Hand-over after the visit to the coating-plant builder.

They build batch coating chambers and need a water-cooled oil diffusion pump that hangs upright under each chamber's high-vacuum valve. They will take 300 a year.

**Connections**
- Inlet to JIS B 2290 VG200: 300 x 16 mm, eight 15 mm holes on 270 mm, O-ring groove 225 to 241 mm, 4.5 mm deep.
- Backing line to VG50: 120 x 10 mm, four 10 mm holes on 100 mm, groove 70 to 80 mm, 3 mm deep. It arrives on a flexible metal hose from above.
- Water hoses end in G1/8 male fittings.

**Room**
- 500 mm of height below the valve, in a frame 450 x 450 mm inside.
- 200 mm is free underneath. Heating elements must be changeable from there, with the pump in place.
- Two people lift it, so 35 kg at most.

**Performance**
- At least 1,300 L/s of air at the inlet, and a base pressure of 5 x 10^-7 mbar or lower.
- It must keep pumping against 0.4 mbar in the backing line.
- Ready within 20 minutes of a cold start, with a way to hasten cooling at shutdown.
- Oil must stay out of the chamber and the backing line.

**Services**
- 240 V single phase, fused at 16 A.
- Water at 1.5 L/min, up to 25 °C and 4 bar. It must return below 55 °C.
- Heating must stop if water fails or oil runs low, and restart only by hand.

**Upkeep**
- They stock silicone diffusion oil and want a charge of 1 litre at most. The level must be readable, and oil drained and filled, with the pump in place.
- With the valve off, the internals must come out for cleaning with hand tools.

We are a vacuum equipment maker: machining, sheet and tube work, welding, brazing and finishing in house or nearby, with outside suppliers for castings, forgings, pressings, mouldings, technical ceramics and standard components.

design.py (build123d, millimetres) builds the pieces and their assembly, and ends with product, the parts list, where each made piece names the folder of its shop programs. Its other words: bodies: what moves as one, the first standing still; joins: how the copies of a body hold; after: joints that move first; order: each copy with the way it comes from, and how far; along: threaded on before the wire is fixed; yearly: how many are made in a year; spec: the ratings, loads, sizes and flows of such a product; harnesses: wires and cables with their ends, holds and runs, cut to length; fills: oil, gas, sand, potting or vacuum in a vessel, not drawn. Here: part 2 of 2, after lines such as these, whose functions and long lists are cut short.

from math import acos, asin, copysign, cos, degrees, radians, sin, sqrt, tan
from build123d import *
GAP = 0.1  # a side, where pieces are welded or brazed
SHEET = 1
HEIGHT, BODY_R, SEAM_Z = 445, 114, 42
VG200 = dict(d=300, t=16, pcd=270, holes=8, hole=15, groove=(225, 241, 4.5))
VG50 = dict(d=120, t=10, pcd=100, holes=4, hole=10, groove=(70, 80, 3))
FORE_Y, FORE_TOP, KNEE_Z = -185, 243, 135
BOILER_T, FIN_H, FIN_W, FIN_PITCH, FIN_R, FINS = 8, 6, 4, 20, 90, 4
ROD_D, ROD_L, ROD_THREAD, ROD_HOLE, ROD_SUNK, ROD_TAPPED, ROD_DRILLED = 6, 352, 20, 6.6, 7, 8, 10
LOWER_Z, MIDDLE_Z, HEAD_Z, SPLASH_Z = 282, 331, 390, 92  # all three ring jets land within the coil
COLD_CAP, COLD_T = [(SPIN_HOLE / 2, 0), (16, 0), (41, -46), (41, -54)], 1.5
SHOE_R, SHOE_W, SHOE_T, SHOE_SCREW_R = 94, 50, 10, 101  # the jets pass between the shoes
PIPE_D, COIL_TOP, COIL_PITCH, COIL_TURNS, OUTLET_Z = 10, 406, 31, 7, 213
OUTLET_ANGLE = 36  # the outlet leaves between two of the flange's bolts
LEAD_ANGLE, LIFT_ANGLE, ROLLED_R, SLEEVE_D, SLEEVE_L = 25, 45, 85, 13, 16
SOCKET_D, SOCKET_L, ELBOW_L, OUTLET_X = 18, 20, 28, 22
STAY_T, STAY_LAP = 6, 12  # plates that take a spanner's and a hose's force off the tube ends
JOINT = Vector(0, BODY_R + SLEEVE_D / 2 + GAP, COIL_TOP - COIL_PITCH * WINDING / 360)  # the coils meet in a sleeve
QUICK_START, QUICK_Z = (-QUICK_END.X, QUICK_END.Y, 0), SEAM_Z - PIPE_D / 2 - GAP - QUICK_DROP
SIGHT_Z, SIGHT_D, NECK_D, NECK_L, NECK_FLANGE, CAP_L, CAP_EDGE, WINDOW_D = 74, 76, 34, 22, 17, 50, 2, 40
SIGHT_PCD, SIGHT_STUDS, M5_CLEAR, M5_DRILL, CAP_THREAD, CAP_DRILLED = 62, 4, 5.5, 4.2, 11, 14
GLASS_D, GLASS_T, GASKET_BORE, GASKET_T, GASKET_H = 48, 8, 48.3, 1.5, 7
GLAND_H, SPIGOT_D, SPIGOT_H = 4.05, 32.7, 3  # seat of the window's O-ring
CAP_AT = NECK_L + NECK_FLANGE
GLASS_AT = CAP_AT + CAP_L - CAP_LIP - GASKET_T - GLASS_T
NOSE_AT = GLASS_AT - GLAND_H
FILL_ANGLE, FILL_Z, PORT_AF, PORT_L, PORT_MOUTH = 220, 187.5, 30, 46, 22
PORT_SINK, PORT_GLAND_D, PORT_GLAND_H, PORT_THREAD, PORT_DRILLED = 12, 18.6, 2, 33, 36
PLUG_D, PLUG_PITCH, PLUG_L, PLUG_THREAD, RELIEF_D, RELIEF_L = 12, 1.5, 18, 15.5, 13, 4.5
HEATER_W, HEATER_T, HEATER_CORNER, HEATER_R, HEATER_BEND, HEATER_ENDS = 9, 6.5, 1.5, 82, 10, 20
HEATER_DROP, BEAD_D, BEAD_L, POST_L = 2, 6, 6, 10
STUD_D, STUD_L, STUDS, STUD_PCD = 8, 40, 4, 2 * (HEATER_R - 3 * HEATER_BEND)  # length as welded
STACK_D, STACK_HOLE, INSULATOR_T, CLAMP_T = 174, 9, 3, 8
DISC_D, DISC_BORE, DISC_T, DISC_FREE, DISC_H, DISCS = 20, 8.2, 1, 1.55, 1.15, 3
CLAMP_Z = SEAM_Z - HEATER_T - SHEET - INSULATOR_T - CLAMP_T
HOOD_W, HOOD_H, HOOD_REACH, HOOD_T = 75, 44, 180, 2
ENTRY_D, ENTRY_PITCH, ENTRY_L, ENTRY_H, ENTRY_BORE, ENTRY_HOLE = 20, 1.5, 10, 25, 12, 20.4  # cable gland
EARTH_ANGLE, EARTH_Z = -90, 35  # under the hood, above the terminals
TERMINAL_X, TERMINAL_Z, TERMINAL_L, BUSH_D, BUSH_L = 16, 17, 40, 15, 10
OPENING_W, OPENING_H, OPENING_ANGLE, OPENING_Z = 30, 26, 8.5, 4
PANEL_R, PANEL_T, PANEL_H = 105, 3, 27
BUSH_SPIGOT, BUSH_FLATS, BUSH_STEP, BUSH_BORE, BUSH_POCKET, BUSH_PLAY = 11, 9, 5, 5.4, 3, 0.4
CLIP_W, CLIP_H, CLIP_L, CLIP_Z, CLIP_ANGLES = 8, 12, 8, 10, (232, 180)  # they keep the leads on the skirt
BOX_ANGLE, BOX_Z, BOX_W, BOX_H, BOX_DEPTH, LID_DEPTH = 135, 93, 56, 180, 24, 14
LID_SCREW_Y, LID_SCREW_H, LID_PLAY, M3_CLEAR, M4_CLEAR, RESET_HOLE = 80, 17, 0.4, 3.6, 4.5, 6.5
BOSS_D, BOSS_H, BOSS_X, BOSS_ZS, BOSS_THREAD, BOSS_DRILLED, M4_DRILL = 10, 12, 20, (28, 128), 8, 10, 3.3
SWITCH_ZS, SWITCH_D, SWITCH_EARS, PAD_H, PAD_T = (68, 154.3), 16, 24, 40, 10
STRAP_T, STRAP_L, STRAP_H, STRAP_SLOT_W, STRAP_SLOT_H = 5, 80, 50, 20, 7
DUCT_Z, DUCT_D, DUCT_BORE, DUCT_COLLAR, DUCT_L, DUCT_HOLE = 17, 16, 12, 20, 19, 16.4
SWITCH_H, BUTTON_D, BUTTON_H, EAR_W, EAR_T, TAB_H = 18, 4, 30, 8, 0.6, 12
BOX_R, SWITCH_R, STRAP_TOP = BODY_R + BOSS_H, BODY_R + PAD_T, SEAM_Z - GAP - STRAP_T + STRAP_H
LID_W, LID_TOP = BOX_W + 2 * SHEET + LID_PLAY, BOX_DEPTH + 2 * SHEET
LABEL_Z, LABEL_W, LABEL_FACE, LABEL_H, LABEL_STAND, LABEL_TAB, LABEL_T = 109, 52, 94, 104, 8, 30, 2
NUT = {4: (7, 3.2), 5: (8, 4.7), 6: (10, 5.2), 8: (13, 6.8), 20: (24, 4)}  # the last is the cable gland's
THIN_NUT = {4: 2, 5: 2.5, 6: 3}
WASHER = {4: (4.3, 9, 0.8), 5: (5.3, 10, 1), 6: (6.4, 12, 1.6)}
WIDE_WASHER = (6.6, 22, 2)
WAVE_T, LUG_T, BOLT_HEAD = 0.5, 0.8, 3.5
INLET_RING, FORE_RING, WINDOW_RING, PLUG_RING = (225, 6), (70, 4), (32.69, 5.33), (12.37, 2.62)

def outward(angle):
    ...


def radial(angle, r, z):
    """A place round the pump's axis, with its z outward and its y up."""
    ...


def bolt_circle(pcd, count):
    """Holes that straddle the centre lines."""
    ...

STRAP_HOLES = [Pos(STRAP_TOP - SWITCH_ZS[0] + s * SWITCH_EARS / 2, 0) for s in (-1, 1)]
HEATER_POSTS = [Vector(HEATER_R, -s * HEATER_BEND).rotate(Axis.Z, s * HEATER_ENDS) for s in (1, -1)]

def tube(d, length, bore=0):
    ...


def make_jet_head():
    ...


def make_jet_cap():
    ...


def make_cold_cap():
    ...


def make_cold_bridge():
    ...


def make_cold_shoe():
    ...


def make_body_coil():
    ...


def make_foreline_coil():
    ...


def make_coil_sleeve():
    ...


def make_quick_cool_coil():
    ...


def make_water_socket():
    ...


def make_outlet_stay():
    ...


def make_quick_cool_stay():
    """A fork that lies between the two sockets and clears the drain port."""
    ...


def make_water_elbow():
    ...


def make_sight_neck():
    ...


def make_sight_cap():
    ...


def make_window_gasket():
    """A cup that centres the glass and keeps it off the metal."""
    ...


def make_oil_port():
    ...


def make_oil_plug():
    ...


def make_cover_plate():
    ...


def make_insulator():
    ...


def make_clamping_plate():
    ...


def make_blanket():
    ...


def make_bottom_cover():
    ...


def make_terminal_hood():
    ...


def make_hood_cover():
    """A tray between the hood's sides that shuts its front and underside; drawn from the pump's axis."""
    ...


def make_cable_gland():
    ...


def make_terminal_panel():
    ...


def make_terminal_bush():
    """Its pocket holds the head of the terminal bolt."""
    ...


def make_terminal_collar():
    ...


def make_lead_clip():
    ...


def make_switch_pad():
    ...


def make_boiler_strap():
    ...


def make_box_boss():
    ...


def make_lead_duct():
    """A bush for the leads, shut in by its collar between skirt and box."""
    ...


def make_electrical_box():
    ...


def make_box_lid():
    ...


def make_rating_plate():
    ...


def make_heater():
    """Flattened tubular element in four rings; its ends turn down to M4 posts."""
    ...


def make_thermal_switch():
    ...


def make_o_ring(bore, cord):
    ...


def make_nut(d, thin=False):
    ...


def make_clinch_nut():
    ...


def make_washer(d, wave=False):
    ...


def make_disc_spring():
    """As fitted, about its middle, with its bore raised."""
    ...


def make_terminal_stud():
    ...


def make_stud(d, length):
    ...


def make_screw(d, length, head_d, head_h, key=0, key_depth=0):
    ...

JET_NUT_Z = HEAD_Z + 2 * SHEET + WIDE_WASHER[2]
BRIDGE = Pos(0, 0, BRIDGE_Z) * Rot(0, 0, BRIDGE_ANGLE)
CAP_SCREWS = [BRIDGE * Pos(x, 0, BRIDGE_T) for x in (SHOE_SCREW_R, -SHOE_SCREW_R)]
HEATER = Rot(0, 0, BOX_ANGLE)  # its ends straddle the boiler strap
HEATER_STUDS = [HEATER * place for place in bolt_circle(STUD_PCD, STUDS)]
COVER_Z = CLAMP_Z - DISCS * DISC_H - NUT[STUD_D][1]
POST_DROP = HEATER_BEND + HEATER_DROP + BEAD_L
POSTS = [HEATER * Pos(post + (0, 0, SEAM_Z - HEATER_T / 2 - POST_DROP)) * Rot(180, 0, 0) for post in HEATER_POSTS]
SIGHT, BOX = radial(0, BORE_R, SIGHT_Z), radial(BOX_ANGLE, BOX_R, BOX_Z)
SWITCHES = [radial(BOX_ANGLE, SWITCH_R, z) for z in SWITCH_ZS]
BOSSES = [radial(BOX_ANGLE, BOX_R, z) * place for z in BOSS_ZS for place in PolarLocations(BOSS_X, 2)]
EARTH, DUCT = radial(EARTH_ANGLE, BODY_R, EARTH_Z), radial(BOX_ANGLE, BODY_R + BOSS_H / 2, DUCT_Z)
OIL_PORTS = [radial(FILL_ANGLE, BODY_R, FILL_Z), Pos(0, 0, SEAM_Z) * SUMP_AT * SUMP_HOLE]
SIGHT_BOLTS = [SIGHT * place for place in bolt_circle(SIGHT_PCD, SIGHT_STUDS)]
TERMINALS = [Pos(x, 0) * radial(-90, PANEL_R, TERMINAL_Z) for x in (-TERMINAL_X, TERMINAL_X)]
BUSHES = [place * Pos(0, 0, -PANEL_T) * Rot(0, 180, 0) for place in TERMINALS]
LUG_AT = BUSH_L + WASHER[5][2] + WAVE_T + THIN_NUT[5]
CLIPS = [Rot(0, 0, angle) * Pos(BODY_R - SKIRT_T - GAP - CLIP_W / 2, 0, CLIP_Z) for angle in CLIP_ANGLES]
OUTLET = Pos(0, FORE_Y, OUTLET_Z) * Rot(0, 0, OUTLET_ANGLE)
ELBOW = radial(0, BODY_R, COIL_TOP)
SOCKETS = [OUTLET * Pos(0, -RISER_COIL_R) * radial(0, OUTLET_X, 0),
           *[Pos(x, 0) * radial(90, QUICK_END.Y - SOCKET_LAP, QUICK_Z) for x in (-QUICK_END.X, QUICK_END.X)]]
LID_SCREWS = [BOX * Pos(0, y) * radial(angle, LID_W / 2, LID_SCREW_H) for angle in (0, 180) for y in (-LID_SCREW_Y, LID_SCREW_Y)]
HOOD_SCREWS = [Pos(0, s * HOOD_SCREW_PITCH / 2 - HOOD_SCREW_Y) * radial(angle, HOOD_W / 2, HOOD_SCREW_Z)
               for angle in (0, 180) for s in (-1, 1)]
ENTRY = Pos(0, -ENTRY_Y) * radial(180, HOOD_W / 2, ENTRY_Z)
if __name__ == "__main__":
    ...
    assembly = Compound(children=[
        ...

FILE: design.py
        Pos(0, 0, HEAD_Z) * make_jet_head(),  # Jet head-1
        Pos(0, 0, HEAD_Z + SHEET) * make_jet_cap(),  # Jet cap-1
        Pos(0, 0, HEAD_Z + 2 * SHEET) * tube(*WIDE_WASHER[1:], WIDE_WASHER[0]),  # Jet washer-1
        *[Pos(0, 0, JET_NUT_Z + z) * make_nut(ROD_D, thin=True) for z in (0, THIN_NUT[ROD_D])],  # Jet nut
        BRIDGE * Pos(0, 0, -COLD_T) * make_cold_cap(),  # Cold cap-1
        BRIDGE * make_cold_bridge(),  # Cold bridge-1
        *[BRIDGE * Pos(0, 0, -SHOE_T) * Rot(0, 0, angle) * make_cold_shoe() for angle in (0, 180)],  # Cold shoe
        *[place * make_washer(6) for place in CAP_SCREWS],  # Cap washer
        *[place * Pos(0, 0, WASHER[6][2]) * make_screw(6, 20, 10, 6, 5, 3.3) for place in CAP_SCREWS],  # Cap screw
        Pos(0, 0, COIL_TOP) * make_body_coil(),  # Body coil-1
        Pos(JOINT) * make_foreline_coil(),  # Foreline coil-1
        Pos(JOINT) * radial(0, -SLEEVE_L / 2, 0) * make_coil_sleeve(),  # Coil sleeve-1
        Pos(0, 0, QUICK_Z) * make_quick_cool_coil(),  # Quick-cool coil-1
        ELBOW * make_water_elbow(),  # Water elbow-1
        *[place * make_water_socket() for place in SOCKETS],  # Water socket
        OUTLET * Pos(0, 0, -STAY_T / 2) * make_outlet_stay(),  # Outlet stay-1
        Pos(0, 0, QUICK_Z - STAY_T / 2) * Rot(0, 0, 90) * make_quick_cool_stay(),  # Quick-cool stay-1
        SIGHT * make_sight_neck(),  # Sight neck-1
        SIGHT * Pos(0, 0, NOSE_AT + GLAND_H / 2) * make_o_ring(*WINDOW_RING),  # Window O-ring-1
        SIGHT * Pos(0, 0, GLASS_AT) * tube(GLASS_D, GLASS_T),  # Window-1
        SIGHT * Pos(0, 0, GLASS_AT + GLASS_T) * make_window_gasket(),  # Window gasket-1
        SIGHT * Pos(0, 0, CAP_AT) * make_sight_cap(),  # Sight cap-1
        *[place * Pos(0, 0, CAP_AT + CAP_THREAD - 1.5) * make_stud(5, 35) for place in SIGHT_BOLTS],  # Sight stud
        *[place * Pos(0, 0, NECK_L - NUT[5][1]) * make_nut(5) for place in SIGHT_BOLTS],  # Sight nut
        *[place * make_oil_port() for place in OIL_PORTS],  # Oil port
        *[place * Pos(0, 0, PORT_L - PORT_SINK - PORT_GLAND_H / 2) * make_o_ring(*PLUG_RING) for place in OIL_PORTS],  # Plug O-ring
        *[place * Pos(0, 0, PORT_L - PORT_SINK) * make_oil_plug() for place in OIL_PORTS],  # Oil plug
        *[place * Pos(0, 0, SEAM_Z) * make_stud(STUD_D, STUD_L) for place in HEATER_STUDS],  # Heater stud
        HEATER * Pos(0, 0, SEAM_Z - HEATER_T / 2) * make_heater(),  # Heater-1
        HEATER * Pos(0, 0, CLAMP_Z + CLAMP_T + INSULATOR_T) * make_cover_plate(),  # Cover plate-1
        HEATER * Pos(0, 0, CLAMP_Z + CLAMP_T) * make_insulator(),  # Insulator-1
        HEATER * Pos(0, 0, CLAMP_Z) * make_clamping_plate(),  # Clamping plate-1
        *[place * Pos(0, 0, CLAMP_Z - (k + 0.5) * DISC_H) * Rot(180 * (k + 1), 0, 0) * make_disc_spring()
          for k in range(DISCS) for place in HEATER_STUDS],  # Disc spring
        *[place * Pos(0, 0, COVER_Z) * make_nut(STUD_D) for place in HEATER_STUDS],  # Clamp nut
        HEATER * Pos(0, 0, COVER_Z) * make_blanket(),  # Blanket-1
        HEATER * Pos(0, 0, COVER_Z - SHEET) * make_bottom_cover(),  # Bottom cover-1
        *[place * Pos(0, 0, COVER_Z - SHEET - NUT[STUD_D][1]) * make_nut(STUD_D) for place in HEATER_STUDS],  # Cover nut
        Pos(0, -HOOD_REACH, HOOD_H) * Rot(0, 180, 0) * make_terminal_hood(),  # Terminal hood-1
        Pos(0, 0, SHEET) * make_hood_cover(),  # Hood cover-1
        ENTRY * make_cable_gland(),  # Cable gland-1
        ENTRY * Pos(0, 0, -HOOD_T - NUT[ENTRY_D][1]) * make_nut(ENTRY_D),  # Gland nut-1
        radial(-90, PANEL_R - PANEL_T, OPENING_Z) * make_terminal_panel(),  # Terminal panel-1
        *[place * make_terminal_bush() for place in BUSHES],  # Terminal bush
        *[place * make_terminal_collar() for place in TERMINALS],  # Terminal collar
        *[place * Pos(0, 0, BUSH_L - BUSH_POCKET) * make_terminal_stud() for place in BUSHES],  # Terminal stud
        *[place * Pos(0, 0, BUSH_L) * make_washer(5) for place in TERMINALS],  # Terminal washer
        *[place * Pos(0, 0, z) * make_washer(5, wave=True)
          for z in (BUSH_L + WASHER[5][2], LUG_AT + LUG_T) for place in TERMINALS],  # Lock washer
        *[place * Pos(0, 0, LUG_AT - THIN_NUT[5]) * make_nut(5, thin=True) for place in TERMINALS],  # Terminal nut
        *[place * Pos(0, 0, LUG_AT + LUG_T + WAVE_T) * make_nut(5) for place in TERMINALS],  # Lug nut
        *[place * make_nut(4, thin=True) for place in POSTS],  # Back nut
        *[place * Pos(0, 0, THIN_NUT[4] + LUG_T) * make_washer(4, wave=True) for place in POSTS],  # Post washer
        *[place * Pos(0, 0, THIN_NUT[4] + LUG_T + WAVE_T) * make_nut(4) for place in POSTS],  # Post nut
        *[place * make_lead_clip() for place in CLIPS],  # Lead clip
        EARTH * Rot(180, 0, 0) * make_stud(5, 16),  # Earth stud-1
        *[EARTH * Pos(0, 0, z) * make_nut(5) for z in (0, NUT[5][1] + WAVE_T)],  # Earth nut
        EARTH * Pos(0, 0, NUT[5][1]) * make_washer(5, wave=True),  # Earth washer-1
        radial(BOX_ANGLE, SWITCH_R, STRAP_TOP) * Rot(180, 0, 90) * make_boiler_strap(),  # Boiler strap-1
        SWITCHES[1] * Pos(0, 0, -PAD_T) * make_switch_pad(),  # Switch pad-1
        SWITCHES[0] * make_thermal_switch(),  # Thermal switch-1
        SWITCHES[1] * make_thermal_switch(),  # Water switch-1
        *[place * Pos(0, s * SWITCH_EARS / 2, EAR_T) * make_screw(3, 6, 5.6, 2.4) for place in SWITCHES for s in (-1, 1)],  # Switch screw
        *[place * make_box_boss() for place in BOSSES],  # Box boss
        *[place * Pos(0, 0, SHEET) * make_screw(4, 8, 8, 3.1) for place in BOSSES],  # Box screw
        DUCT * make_lead_duct(),  # Lead duct-1
        BOX * make_electrical_box(),  # Electrical box-1
        BOX * Pos(0, 0, LID_TOP) * Rot(0, 180, 0) * make_box_lid(),  # Box lid-1
        *[place * Pos(0, 0, -t - SHEET - LID_PLAY / 2) * Rot(180, 0, 0) * make_clinch_nut()
          for places, t in ((LID_SCREWS, SHEET), (HOOD_SCREWS, HOOD_T)) for place in places],  # Clinch nut
        *[place * make_screw(3, 5, 5.6, 2.4) for place in LID_SCREWS + HOOD_SCREWS],  # Lid screw
        radial(180, BODY_R + LABEL_STAND, LABEL_Z) * Rot(180, 0, 90) * make_rating_plate(),  # Rating plate-1
    ])

STAINLESS, SILVER = "stainless steel 304", "#b9bcc0 paint"
ABOVE, BELOW, FRONT, BACK, RIGHT, LEFT = (0, 0, 1), (0, 0, -1), (0, -1, 0), (0, 1, 0), (1, 0, 0), (-1, 0, 0)


def made(material, finish, *names, **words):
    return {name: {"folder": name.lower().replace(" ", "_").replace("-", "_"), "material": material, "finish": finish, **words}
            for name in names}


def thread(d, pitch, place, length, male=False):
    return {"male": male, "d": d, "pitch": pitch, "from": point(place), "to": point(place, z=length)}


def copies(name, *numbers):
    return [f"{name}-{n}" for n in numbers]


def put(way, travel, *steps):
    """Steps that all come from one side; a step is a copy or a list of copies."""
    return [{"put": [step] if isinstance(step, str) else step, "from": way, "travel": travel} for step in steps]


def group(name, first, *steps):
    return {"group": name, "steps": [{"put": [first]}, *steps]}


def point(place, x=0, y=0, z=0):
    return (place * Pos(x, y, z)).position


def lug(k, out):
    return {"on": "Heater-1", "by": "ring M4 bare nickel", "at": point(POSTS[k], z=THIN_NUT[4]), "out": out, "row": BELOW}


def head(k):
    """The lead is welded to the bolt's head before the bolt goes in."""
    return {"on": f"Terminal stud-{k + 1}", "by": "weld", "at": point(BUSHES[k], z=BUSH_L - BUSH_POCKET + BOLT_HEAD), "out": outward(150)}


def tab(k, side, out):
    return {"on": ("Thermal switch-1", "Water switch-1")[k], "by": "flag bare nickel", "out": out,
            "at": point(SWITCHES[k], x=side * (SWITCH_D - 2), y=3.2 * out[2], z=TAB_H)}


def wire(net, start, end, colour):
    return [net, f"{start}.1", f"{end}.1", f"{WIRE} {colour}", round(WATTS / VOLTS, 1)]


FASTENERS = {
    "Rod nut": "ISO4032 M6", "Jet washer": "plain washer ISO 7094, 6.6 x 22 x 2",
    "Jet nut": "ISO4035 M6",  # the lower one finger tight, the upper one locked against it
    "Cap washer": "ISO7089 M6", "Cap screw": "ISO4762 M6x20",  # 3 N m
    "Sight stud": "ROD M5x35", "Sight nut": "ISO4032 M5", "Heater stud": "ROD M8x40", "Clamp nut": "ISO4032 M8",
    "Cover nut": "ISO4032 M8", "Terminal stud": "ISO4017 M5x40", "Terminal washer": "ISO7089 M5", "Lock washer": "DIN137 M5",
    "Terminal nut": "ISO4035 M5", "Lug nut": "ISO4032 M5", "Back nut": "ISO4035 M4", "Post washer": "DIN137 M4",
    "Post nut": "ISO4032 M4", "Earth stud": "ROD M5x16", "Earth nut": "ISO4032 M5", "Earth washer": "DIN137 M5",
    "Switch screw": "ISO7045 M3x6", "Box screw": "ISO7045 M4x8", "Lid screw": "ISO7045 M3x5"}
WELDS = {  # TIG, from the vacuum side where the torch reaches; studs by stud welder through a template; clips spot welded
    "Body-1": ["Boiler plate-1", "Inlet flange-1", "Skirt-1", "Foreline arm-1", "Sight neck-1", "Oil port-1",
               "Rating plate-1", *copies("Box boss", 3, 4)],
    "Boiler plate-1": ["Alignment pin-1", "Drain sump-1", *copies("Heater stud", 1, 2, 3, 4)],
    "Oil port-2": ["Drain sump-1", "Skirt-1"],
    "Foreline riser-1": ["Foreline arm-1", "Foreline flange-1", "Outlet stay-1"],
    "Skirt-1": ["Terminal hood-1", "Terminal panel-1", "Earth stud-1", "Quick-cool stay-1", *copies("Box boss", 1, 2),
                *copies("Lead clip", 1, 2)],
    "Baffle rod-1": ["Baffle hanger-1", *copies("Baffle plate", 1, 2, 3)],
    "Jet base-1": ["Lower jet-1", "Ejector-1"],
    "Middle jet-1": ["Lower drip shield-1"],
    "Vapour tube-1": ["Upper jet-1", "Upper drip shield-1", "Jet head-1"]}
BRAZES = {  # silver brazed by torch, at over 700 C; the filler on the vacuum side is free of zinc and cadmium
    "Body coil-1": ["Body-1", "Water elbow-1", "Coil sleeve-1"],
    "Foreline coil-1": ["Body-1", "Foreline riser-1", "Coil sleeve-1", "Water socket-1", "Switch pad-1"],
    "Quick-cool coil-1": ["Boiler plate-1", "Water socket-2", "Water socket-3"],
    "Body-1": ["Water elbow-1", "Switch pad-1", "Cold shoe-1", "Cold shoe-2"],
    "Boiler plate-1": ["Boiler strap-1"],
    "Outlet stay-1": ["Foreline coil-1", "Water socket-1"],
    "Quick-cool stay-1": ["Quick-cool coil-1", "Water socket-2", "Water socket-3"],
    "Cold bridge-1": ["Cold cap-1"]}
ENVELOPE = ["Body-1", "Boiler plate-1", "Drain sump-1", "Inlet flange-1", "Foreline arm-1", "Foreline riser-1",
            "Foreline flange-1", "Sight neck-1", "Window-1", *copies("Oil port", 1, 2), *copies("Oil plug", 1, 2)]
INSIDE = ["Tie rod-1", "Rod nut-1", "Alignment pin-1", "Splash baffle-1", "Jet base-1", "Ejector-1", "Lower jet-1",
          "Middle jet-1", "Upper jet-1", "Vapour tube-1", "Jet head-1", "Jet cap-1", "Lower drip shield-1",
          "Upper drip shield-1", "Jet washer-1", "Cold cap-1", "Cold bridge-1", "Baffle rod-1", *WELDS["Baffle rod-1"],
          "Inlet O-ring-1", "Foreline O-ring-1", "Window O-ring-1",
          *[copy for name in ("Jet nut", "Cold shoe", "Cap washer", "Cap screw", "Plug O-ring") for copy in copies(name, 1, 2)]]
VOLTS, WATTS, WIRE = 240, 2200, "2.5 mm2 nickel mica glass-braided"

product = {
    "name": "Oil diffusion pump",
    "yearly": 300,
    "pieces": {
        **made(STAINLESS, "stainless steel", "Body", "Skirt", "Inlet flange", "Foreline arm", "Foreline riser", "Foreline flange",
               "Baffle hanger", "Baffle rod", "Baffle plate", "Drain sump", "Alignment pin", "Splash baffle",
               "Jet base", "Ejector", "Lower jet", "Middle jet", "Lower drip shield", "Vapour tube", "Upper jet", "Upper drip shield",
               "Jet head", "Jet cap", "Quick-cool coil", "Outlet stay", "Quick-cool stay", "Cover plate", "Bottom cover",
               "Terminal hood", "Hood cover", "Lead clip", "Electrical box", "Box lid"),
        **made(STAINLESS, "stainless steel", "Tie rod",
               threads=[thread(ROD_D, 1, Location(), ROD_THREAD, True), thread(ROD_D, 1, Pos(0, 0, ROD_L), -ROD_THREAD, True)]),
        **made(STAINLESS, "stainless steel", "Boiler plate", threads=[thread(ROD_D, 1, Pos(0, 0, BOILER_T + FIN_H), -ROD_TAPPED)]),
        **made(STAINLESS, "stainless steel", "Box boss", threads=[thread(4, 0.7, Location(), -BOSS_THREAD)]),
        **made(STAINLESS, "stainless steel", "Oil port",
               threads=[thread(PLUG_D, PLUG_PITCH, Pos(0, 0, PORT_L - PORT_THREAD), PORT_THREAD - PORT_SINK - RELIEF_L)]),
        **made(STAINLESS, "blackened steel", "Oil plug", threads=[thread(PLUG_D, PLUG_PITCH, Pos(0, 0, -PLUG_L), PLUG_THREAD, True)]),
        **made(STAINLESS, "black paint", "Terminal panel", "Rating plate"),
        **made(STAINLESS, "dark grey paint", "Sight neck"),  # outside only; all paint is heat-resisting
        **made("aluminium 6061-T6", "dark grey anodised", "Sight cap",
               threads=[thread(5, 0.8, place, CAP_THREAD) for place in bolt_circle(SIGHT_PCD, SIGHT_STUDS)]),
        **made("copper", "nickel", "Cold cap", "Cold bridge"),
        **made("copper", "copper", "Cold shoe", threads=[thread(6, 1, Pos(SHOE_SCREW_R, 0), SHOE_T)]),
        **made("copper", "nickel", "Boiler strap", threads=[thread(3, 0.5, place, STRAP_T) for place in STRAP_HOLES]),
        **made("copper", "copper", "Switch pad", threads=[thread(3, 0.5, place, PAD_T) for place in GridLocations(0, SWITCH_EARS, 1, 2)]),
        **made("copper", SILVER, "Body coil", "Foreline coil", "Coil sleeve"),
        **made("brass C360", SILVER, "Water elbow", "Water socket"),
        **made("ceramic steatite", "grey ceramic", "Terminal bush", "Terminal collar"),
        **made("PTFE", "white plastic", "Window gasket", "Lead duct"),
        **made("structural steel S355", "blackened steel", "Clamping plate"),
        **made("mica sheet", "grey", "Insulator"),  # rigid phlogopite board
        **made("ceramic fibre board", "white", "Blanket"),
        **{name: {"bought": size, "material": STAINLESS, "finish": "stainless steel"} for name, size in FASTENERS.items()},
        "Disc spring": {"bought": f"disc spring washer DIN 2093, {DISC_D} x {DISC_BORE} x {DISC_T}, {DISC_FREE} high when free",
                        "material": "nickel alloy 718", "finish": "stainless steel", "grams": 2},
        "Clinch nut": {"bought": "CLINCH M3", "material": "stainless steel 17-4PH", "finish": "stainless steel"},
        "Inlet O-ring": {"bought": "ORING 225x6", "material": "butyl rubber"},
        "Foreline O-ring": {"bought": "ORING 70x4", "material": "butyl rubber"},
        "Window O-ring": {"bought": "ORING 32.69x5.33", "material": "rubber FKM"},
        "Plug O-ring": {"bought": "ORING 12.37x2.62", "material": "rubber FKM"},
        "Window": {"bought": "borosilicate sight glass disc 48 x 8, ground to +-0.2", "material": "glass",
                   "finish": "clear", "grams": 32},
        "Cable gland": {"bought": "cable gland M20 x 1.5, brass with silicone seal, for 10 mm cable", "material": "brass C360",
                        "finish": "nickel", "grams": 50, "threads": [thread(ENTRY_D, ENTRY_PITCH, Location(), -ENTRY_L, True)]},
        "Gland nut": {"bought": "lock nut M20 x 1.5 for cable gland, brass", "material": "brass C360",
                      "finish": "nickel", "grams": 6, "threads": [thread(ENTRY_D, ENTRY_PITCH, Location(), NUT[ENTRY_D][1])]},
        "Heater": {"bought": "flattened tubular heater 240 V 2200 W, nickel alloy sheath, M4 posts", "material": "nickel alloy 800",
                   "finish": "blackened steel", "grams": 400,
                   "threads": [thread(4, 0.7, Pos(post - (0, 0, POST_DROP)), -POST_L, True) for post in HEATER_POSTS]},
        **{name: {"bought": f"thermal cut-out switch {trip} C, manual reset, 250 V 16 A", "material": "ceramic steatite",
                  "finish": "white ceramic", "grams": 10} for name, trip in (("Thermal switch", 260), ("Water switch", 85))}},
    "bodies": {"pump": []},
    "joins": [*[[a, b, "weld"] for a, others in WELDS.items() for b in others],
              *[[a, b, "solder"] for a, others in BRAZES.items() for b in others],
              *[[nut, "Electrical box-1", "press"] for nut in copies("Clinch nut", 1, 2, 3, 4)],
              *[[nut, "Hood cover-1", "press"] for nut in copies("Clinch nut", 5, 6, 7, 8)],
              ["Blanket-1", "Bottom cover-1", "rests"],
              ["Splash baffle-1", "Boiler plate-1", "rests"], ["Baffle hanger-1", "Foreline flange-1", "rests"],
              ["Inlet O-ring-1", "Inlet flange-1", "rests"], ["Foreline O-ring-1", "Foreline flange-1", "rests"]],
    "order": [
        {"put": ["Body-1"]},
        *put(ABOVE, 60, copies("Cold shoe", 1, 2)),
        group("rod", "Tie rod-1", *put(BELOW, 20, "Rod nut-1")),
        group("drain", "Drain sump-1", *put(BACK, 20, "Oil port-2")),
        group("boiler", "Boiler plate-1", *put(ABOVE, 20, "Alignment pin-1"),
              *put(BELOW, 20, copies("Heater stud", 1, 2, 3, 4), "@drain"), *put(ABOVE, 400, "@rod")),
        *put(BELOW, 400, "@boiler"),
        *put(FRONT, 50, "Foreline arm-1"),
        group("coils", "Body coil-1", *put(LEFT, 12, "Coil sleeve-1"),
              {"put": ["Foreline coil-1"], "path": [(-12, 0, 0), (0, 0, -100)]}),
        *put(ABOVE, 400, "Foreline riser-1", "@coils", "Foreline flange-1", "Inlet flange-1"),
        *put(RIGHT, 50, "Sight neck-1"),
        *put(outward(FILL_ANGLE), 50, "Oil port-1"),
        *put(outward(BOX_ANGLE), 50, copies("Box boss", 3, 4), "Switch pad-1"),
        *put(LEFT, 50, "Rating plate-1"),
        group("skirt", "Skirt-1", *put(ABOVE, 50, "Terminal panel-1", copies("Lead clip", 1, 2)),
              *put(outward(EARTH_ANGLE), 50, "Earth stud-1")),
        *put(BELOW, 60, "Boiler strap-1", "Quick-cool coil-1", "@skirt"),
        *put(outward(BOX_ANGLE), 50, copies("Box boss", 1, 2)),
        *put(FRONT, 200, "Terminal hood-1", "Water elbow-1"),
        *put(outward(OUTLET_ANGLE), 150, "Outlet stay-1", "Water socket-1"),
        {"put": ["Quick-cool stay-1"], "path": [(0, 0, 20), (0, 60, 0)]},
        *put(BACK, 50, copies("Water socket", 2, 3)),
        group("window", "Sight cap-1", *put(LEFT, 70, copies("Sight stud", 1, 2, 3, 4), "Window gasket-1", "Window-1")),
        *put(RIGHT, 80, "Window O-ring-1", "@window"),
        {"put": copies("Sight nut", 1, 4), "path": [(-10, 0, 0), (0, 150, 0)]},
        {"put": copies("Sight nut", 2, 3), "path": [(-10, 0, 0), (0, -150, 0)]},
        *put(outward(FILL_ANGLE), 50, "Plug O-ring-1", "Oil plug-1"),
        *put(BACK, 50, "Plug O-ring-2", "Oil plug-2"),
        {"put": copies("Terminal bush", 1, 2), "path": [(0, 10, 0), (0, 0, -40)]},
        {"put": copies("Terminal stud", 1, 2), "path": [(0, 50, 0), (0, 0, -40)]},
        *put(FRONT, 80, *[copies(name, 1, 2) for name in ("Terminal collar", "Terminal washer", "Lock washer", "Terminal nut")],
             copies("Lock washer", 3, 4), copies("Lug nut", 1, 2)),
        *put(BELOW, 60, "Heater-1", "Cover plate-1", "Insulator-1", "Clamping plate-1",
             *[copies("Disc spring", *range(k * STUDS + 1, (k + 1) * STUDS + 1)) for k in range(DISCS)],
             copies("Clamp nut", 1, 2, 3, 4), copies("Back nut", 1, 2)),
        group("box", "Electrical box-1", *put(outward(BOX_ANGLE - 90), 10, copies("Clinch nut", 1, 2)),
              *put(outward(BOX_ANGLE + 90), 10, copies("Clinch nut", 3, 4))),
        *put(outward(BOX_ANGLE), 50, "Lead duct-1", "@box", copies("Box screw", 1, 2, 3, 4),
             ["Thermal switch-1", "Water switch-1"], copies("Switch screw", 1, 2, 3, 4)),
        group("cover", "Bottom cover-1", *put(ABOVE, 20, "Blanket-1")),
        *put(BELOW, 60, copies("Post washer", 1, 2), copies("Post nut", 1, 2), "@cover", copies("Cover nut", 1, 2, 3, 4)),
        *put(outward(EARTH_ANGLE), 80, "Earth nut-1", "Earth washer-1", "Earth nut-2"),
        *put(LEFT, 50, "Cable gland-1"),
        {"put": ["Gland nut-1"], "path": [(12, 0, 0), (0, -100, 0)]},
        group("guard", "Hood cover-1", *put(LEFT, 10, copies("Clinch nut", 5, 6)), *put(RIGHT, 10, copies("Clinch nut", 7, 8))),
        *put(BELOW, 60, "@guard"),
        *put(RIGHT, 30, copies("Lid screw", 5, 6)),
        *put(LEFT, 30, copies("Lid screw", 7, 8)),
        *put(outward(BOX_ANGLE), 50, "Box lid-1"),
        *put(outward(BOX_ANGLE + 90), 30, copies("Lid screw", 1, 2)),
        *put(outward(BOX_ANGLE - 90), 30, copies("Lid screw", 3, 4)),
        group("lower stage", "Jet base-1", *put(ABOVE, 20, "Lower jet-1"), *put(FRONT, 50, "Ejector-1")),
        group("middle stage", "Middle jet-1", *put(ABOVE, 100, "Lower drip shield-1")),
        group("top stage", "Vapour tube-1", *put(ABOVE, 100, "Upper jet-1", "Upper drip shield-1", "Jet head-1")),
        group("bridge", "Cold bridge-1", *put(BELOW, 40, "Cold cap-1")),
        group("baffle", "Baffle rod-1", *put(ABOVE, 80, *copies("Baffle plate", 3, 2, 1), "Baffle hanger-1")),
        *put(ABOVE, 400, "Splash baffle-1", "@lower stage", "@middle stage", "@top stage", "Jet cap-1", "Jet washer-1",
             *copies("Jet nut", 1, 2), "@bridge", copies("Cap washer", 1, 2), copies("Cap screw", 1, 2), "@baffle",
             ["Inlet O-ring-1", "Foreline O-ring-1"])],
    "harnesses": [
        {"name": "Supply leads", "after": "Switch screw-1",
         "ends": {"live": head(0), "neutral": head(1), "switch": tab(1, 1, BELOW), "heater": lug(0, outward(215))},
         "holds": {f"clip{k}": {"by": f"Lead clip-{k}", "at": point(place, z=CLIP_W / 2 + GAP), "along": place.y_axis.direction}
                   for k, place in enumerate(CLIPS, 1)},
         "runs": [["live", 55, "clip1", 100, point(radial(206, 106, 14)), "clip2", 255, point(radial(152, 101, 12)), point(DUCT, x=2.5, z=-DUCT_L + 5),
                   point(DUCT, x=2.5, z=DUCT_L / 2), point(SWITCHES[0], 22, -15, 19), point(SWITCHES[0], 22, 15, 19), "switch"],
                  ["neutral", 90, point(BUSHES[0], y=-6, z=BUSH_L + 8), "clip1"], ["clip2", 52, "heater"]],
         "wires": [wire("Supply", "live", "switch", "brown"), wire("Neutral", "heater", "neutral", "blue")]},
        {"name": "Switch link", "after": "Switch screw-1", "ends": {"a": tab(1, -1, BELOW), "b": tab(0, -1, ABOVE)},
         "runs": [["a", 75, "b"]], "wires": [wire("Link", "a", "b", "black")]},
        {"name": "Switched lead", "after": "Switch screw-1", "ends": {"a": lug(1, outward(175)), "b": tab(0, 1, BELOW)},
         "runs": [["a", 100, point(DUCT, x=-2.5, z=-DUCT_L / 2), point(DUCT, x=-2.5, z=DUCT_L / 2), "b"]],
         "wires": [wire("Switched", "a", "b", "black")]}],
    "fills": [{"in": "Boiler plate-1", "of": "silicone oil", "litres": 0.7}],
    "spec": {
        "mates": [["Inlet flange-1", "JIS VG200 flange", (0, 0, HEIGHT), ABOVE], ["Inlet flange-1", f"PCD {VG200['pcd']}"],
                  ["Foreline flange-1", "JIS VG50 flange", (0, FORE_Y, FORE_TOP), ABOVE],
                  ["Foreline flange-1", f"PCD {VG50['pcd']}"],
                  *[[name, "G1/8"] for name in ("Water elbow-1", *copies("Water socket", 1, 2, 3))]],
        "vacuum": ENVELOPE, "wetted": ENVELOPE + INSIDE,
        "mbar": 1e-7, "range_c": [15, 240], "meets": ["silicone oil"],  # from the cooled wall to the boiling oil
        "volts": VOLTS, "watts": WATTS, "hot": {"Heater-1": 520}, "grams": 28000, "size": [None, None, HEIGHT],
        "loads": [{"in": f"{name} coil-1", "bar": 4} for name in ("Body", "Foreline", "Quick-cool")],
        "flows": [{"of": "water", "bar": 4, "bore": 6, "in": point(ELBOW, z=ELBOW_L - 2), "out": point(SOCKETS[0], z=SOCKET_L - 2)},
                  {"of": "water", "bar": 4, "bore": 6, "in": point(SOCKETS[1], z=SOCKET_L - 2), "out": point(SOCKETS[2], z=SOCKET_L - 2)},
                  {"of": "air", "bar": -1, "bore": 12, "in": (0, 60, HEIGHT - 5), "out": (0, FORE_Y + 15, FORE_TOP - 6)}]},
}
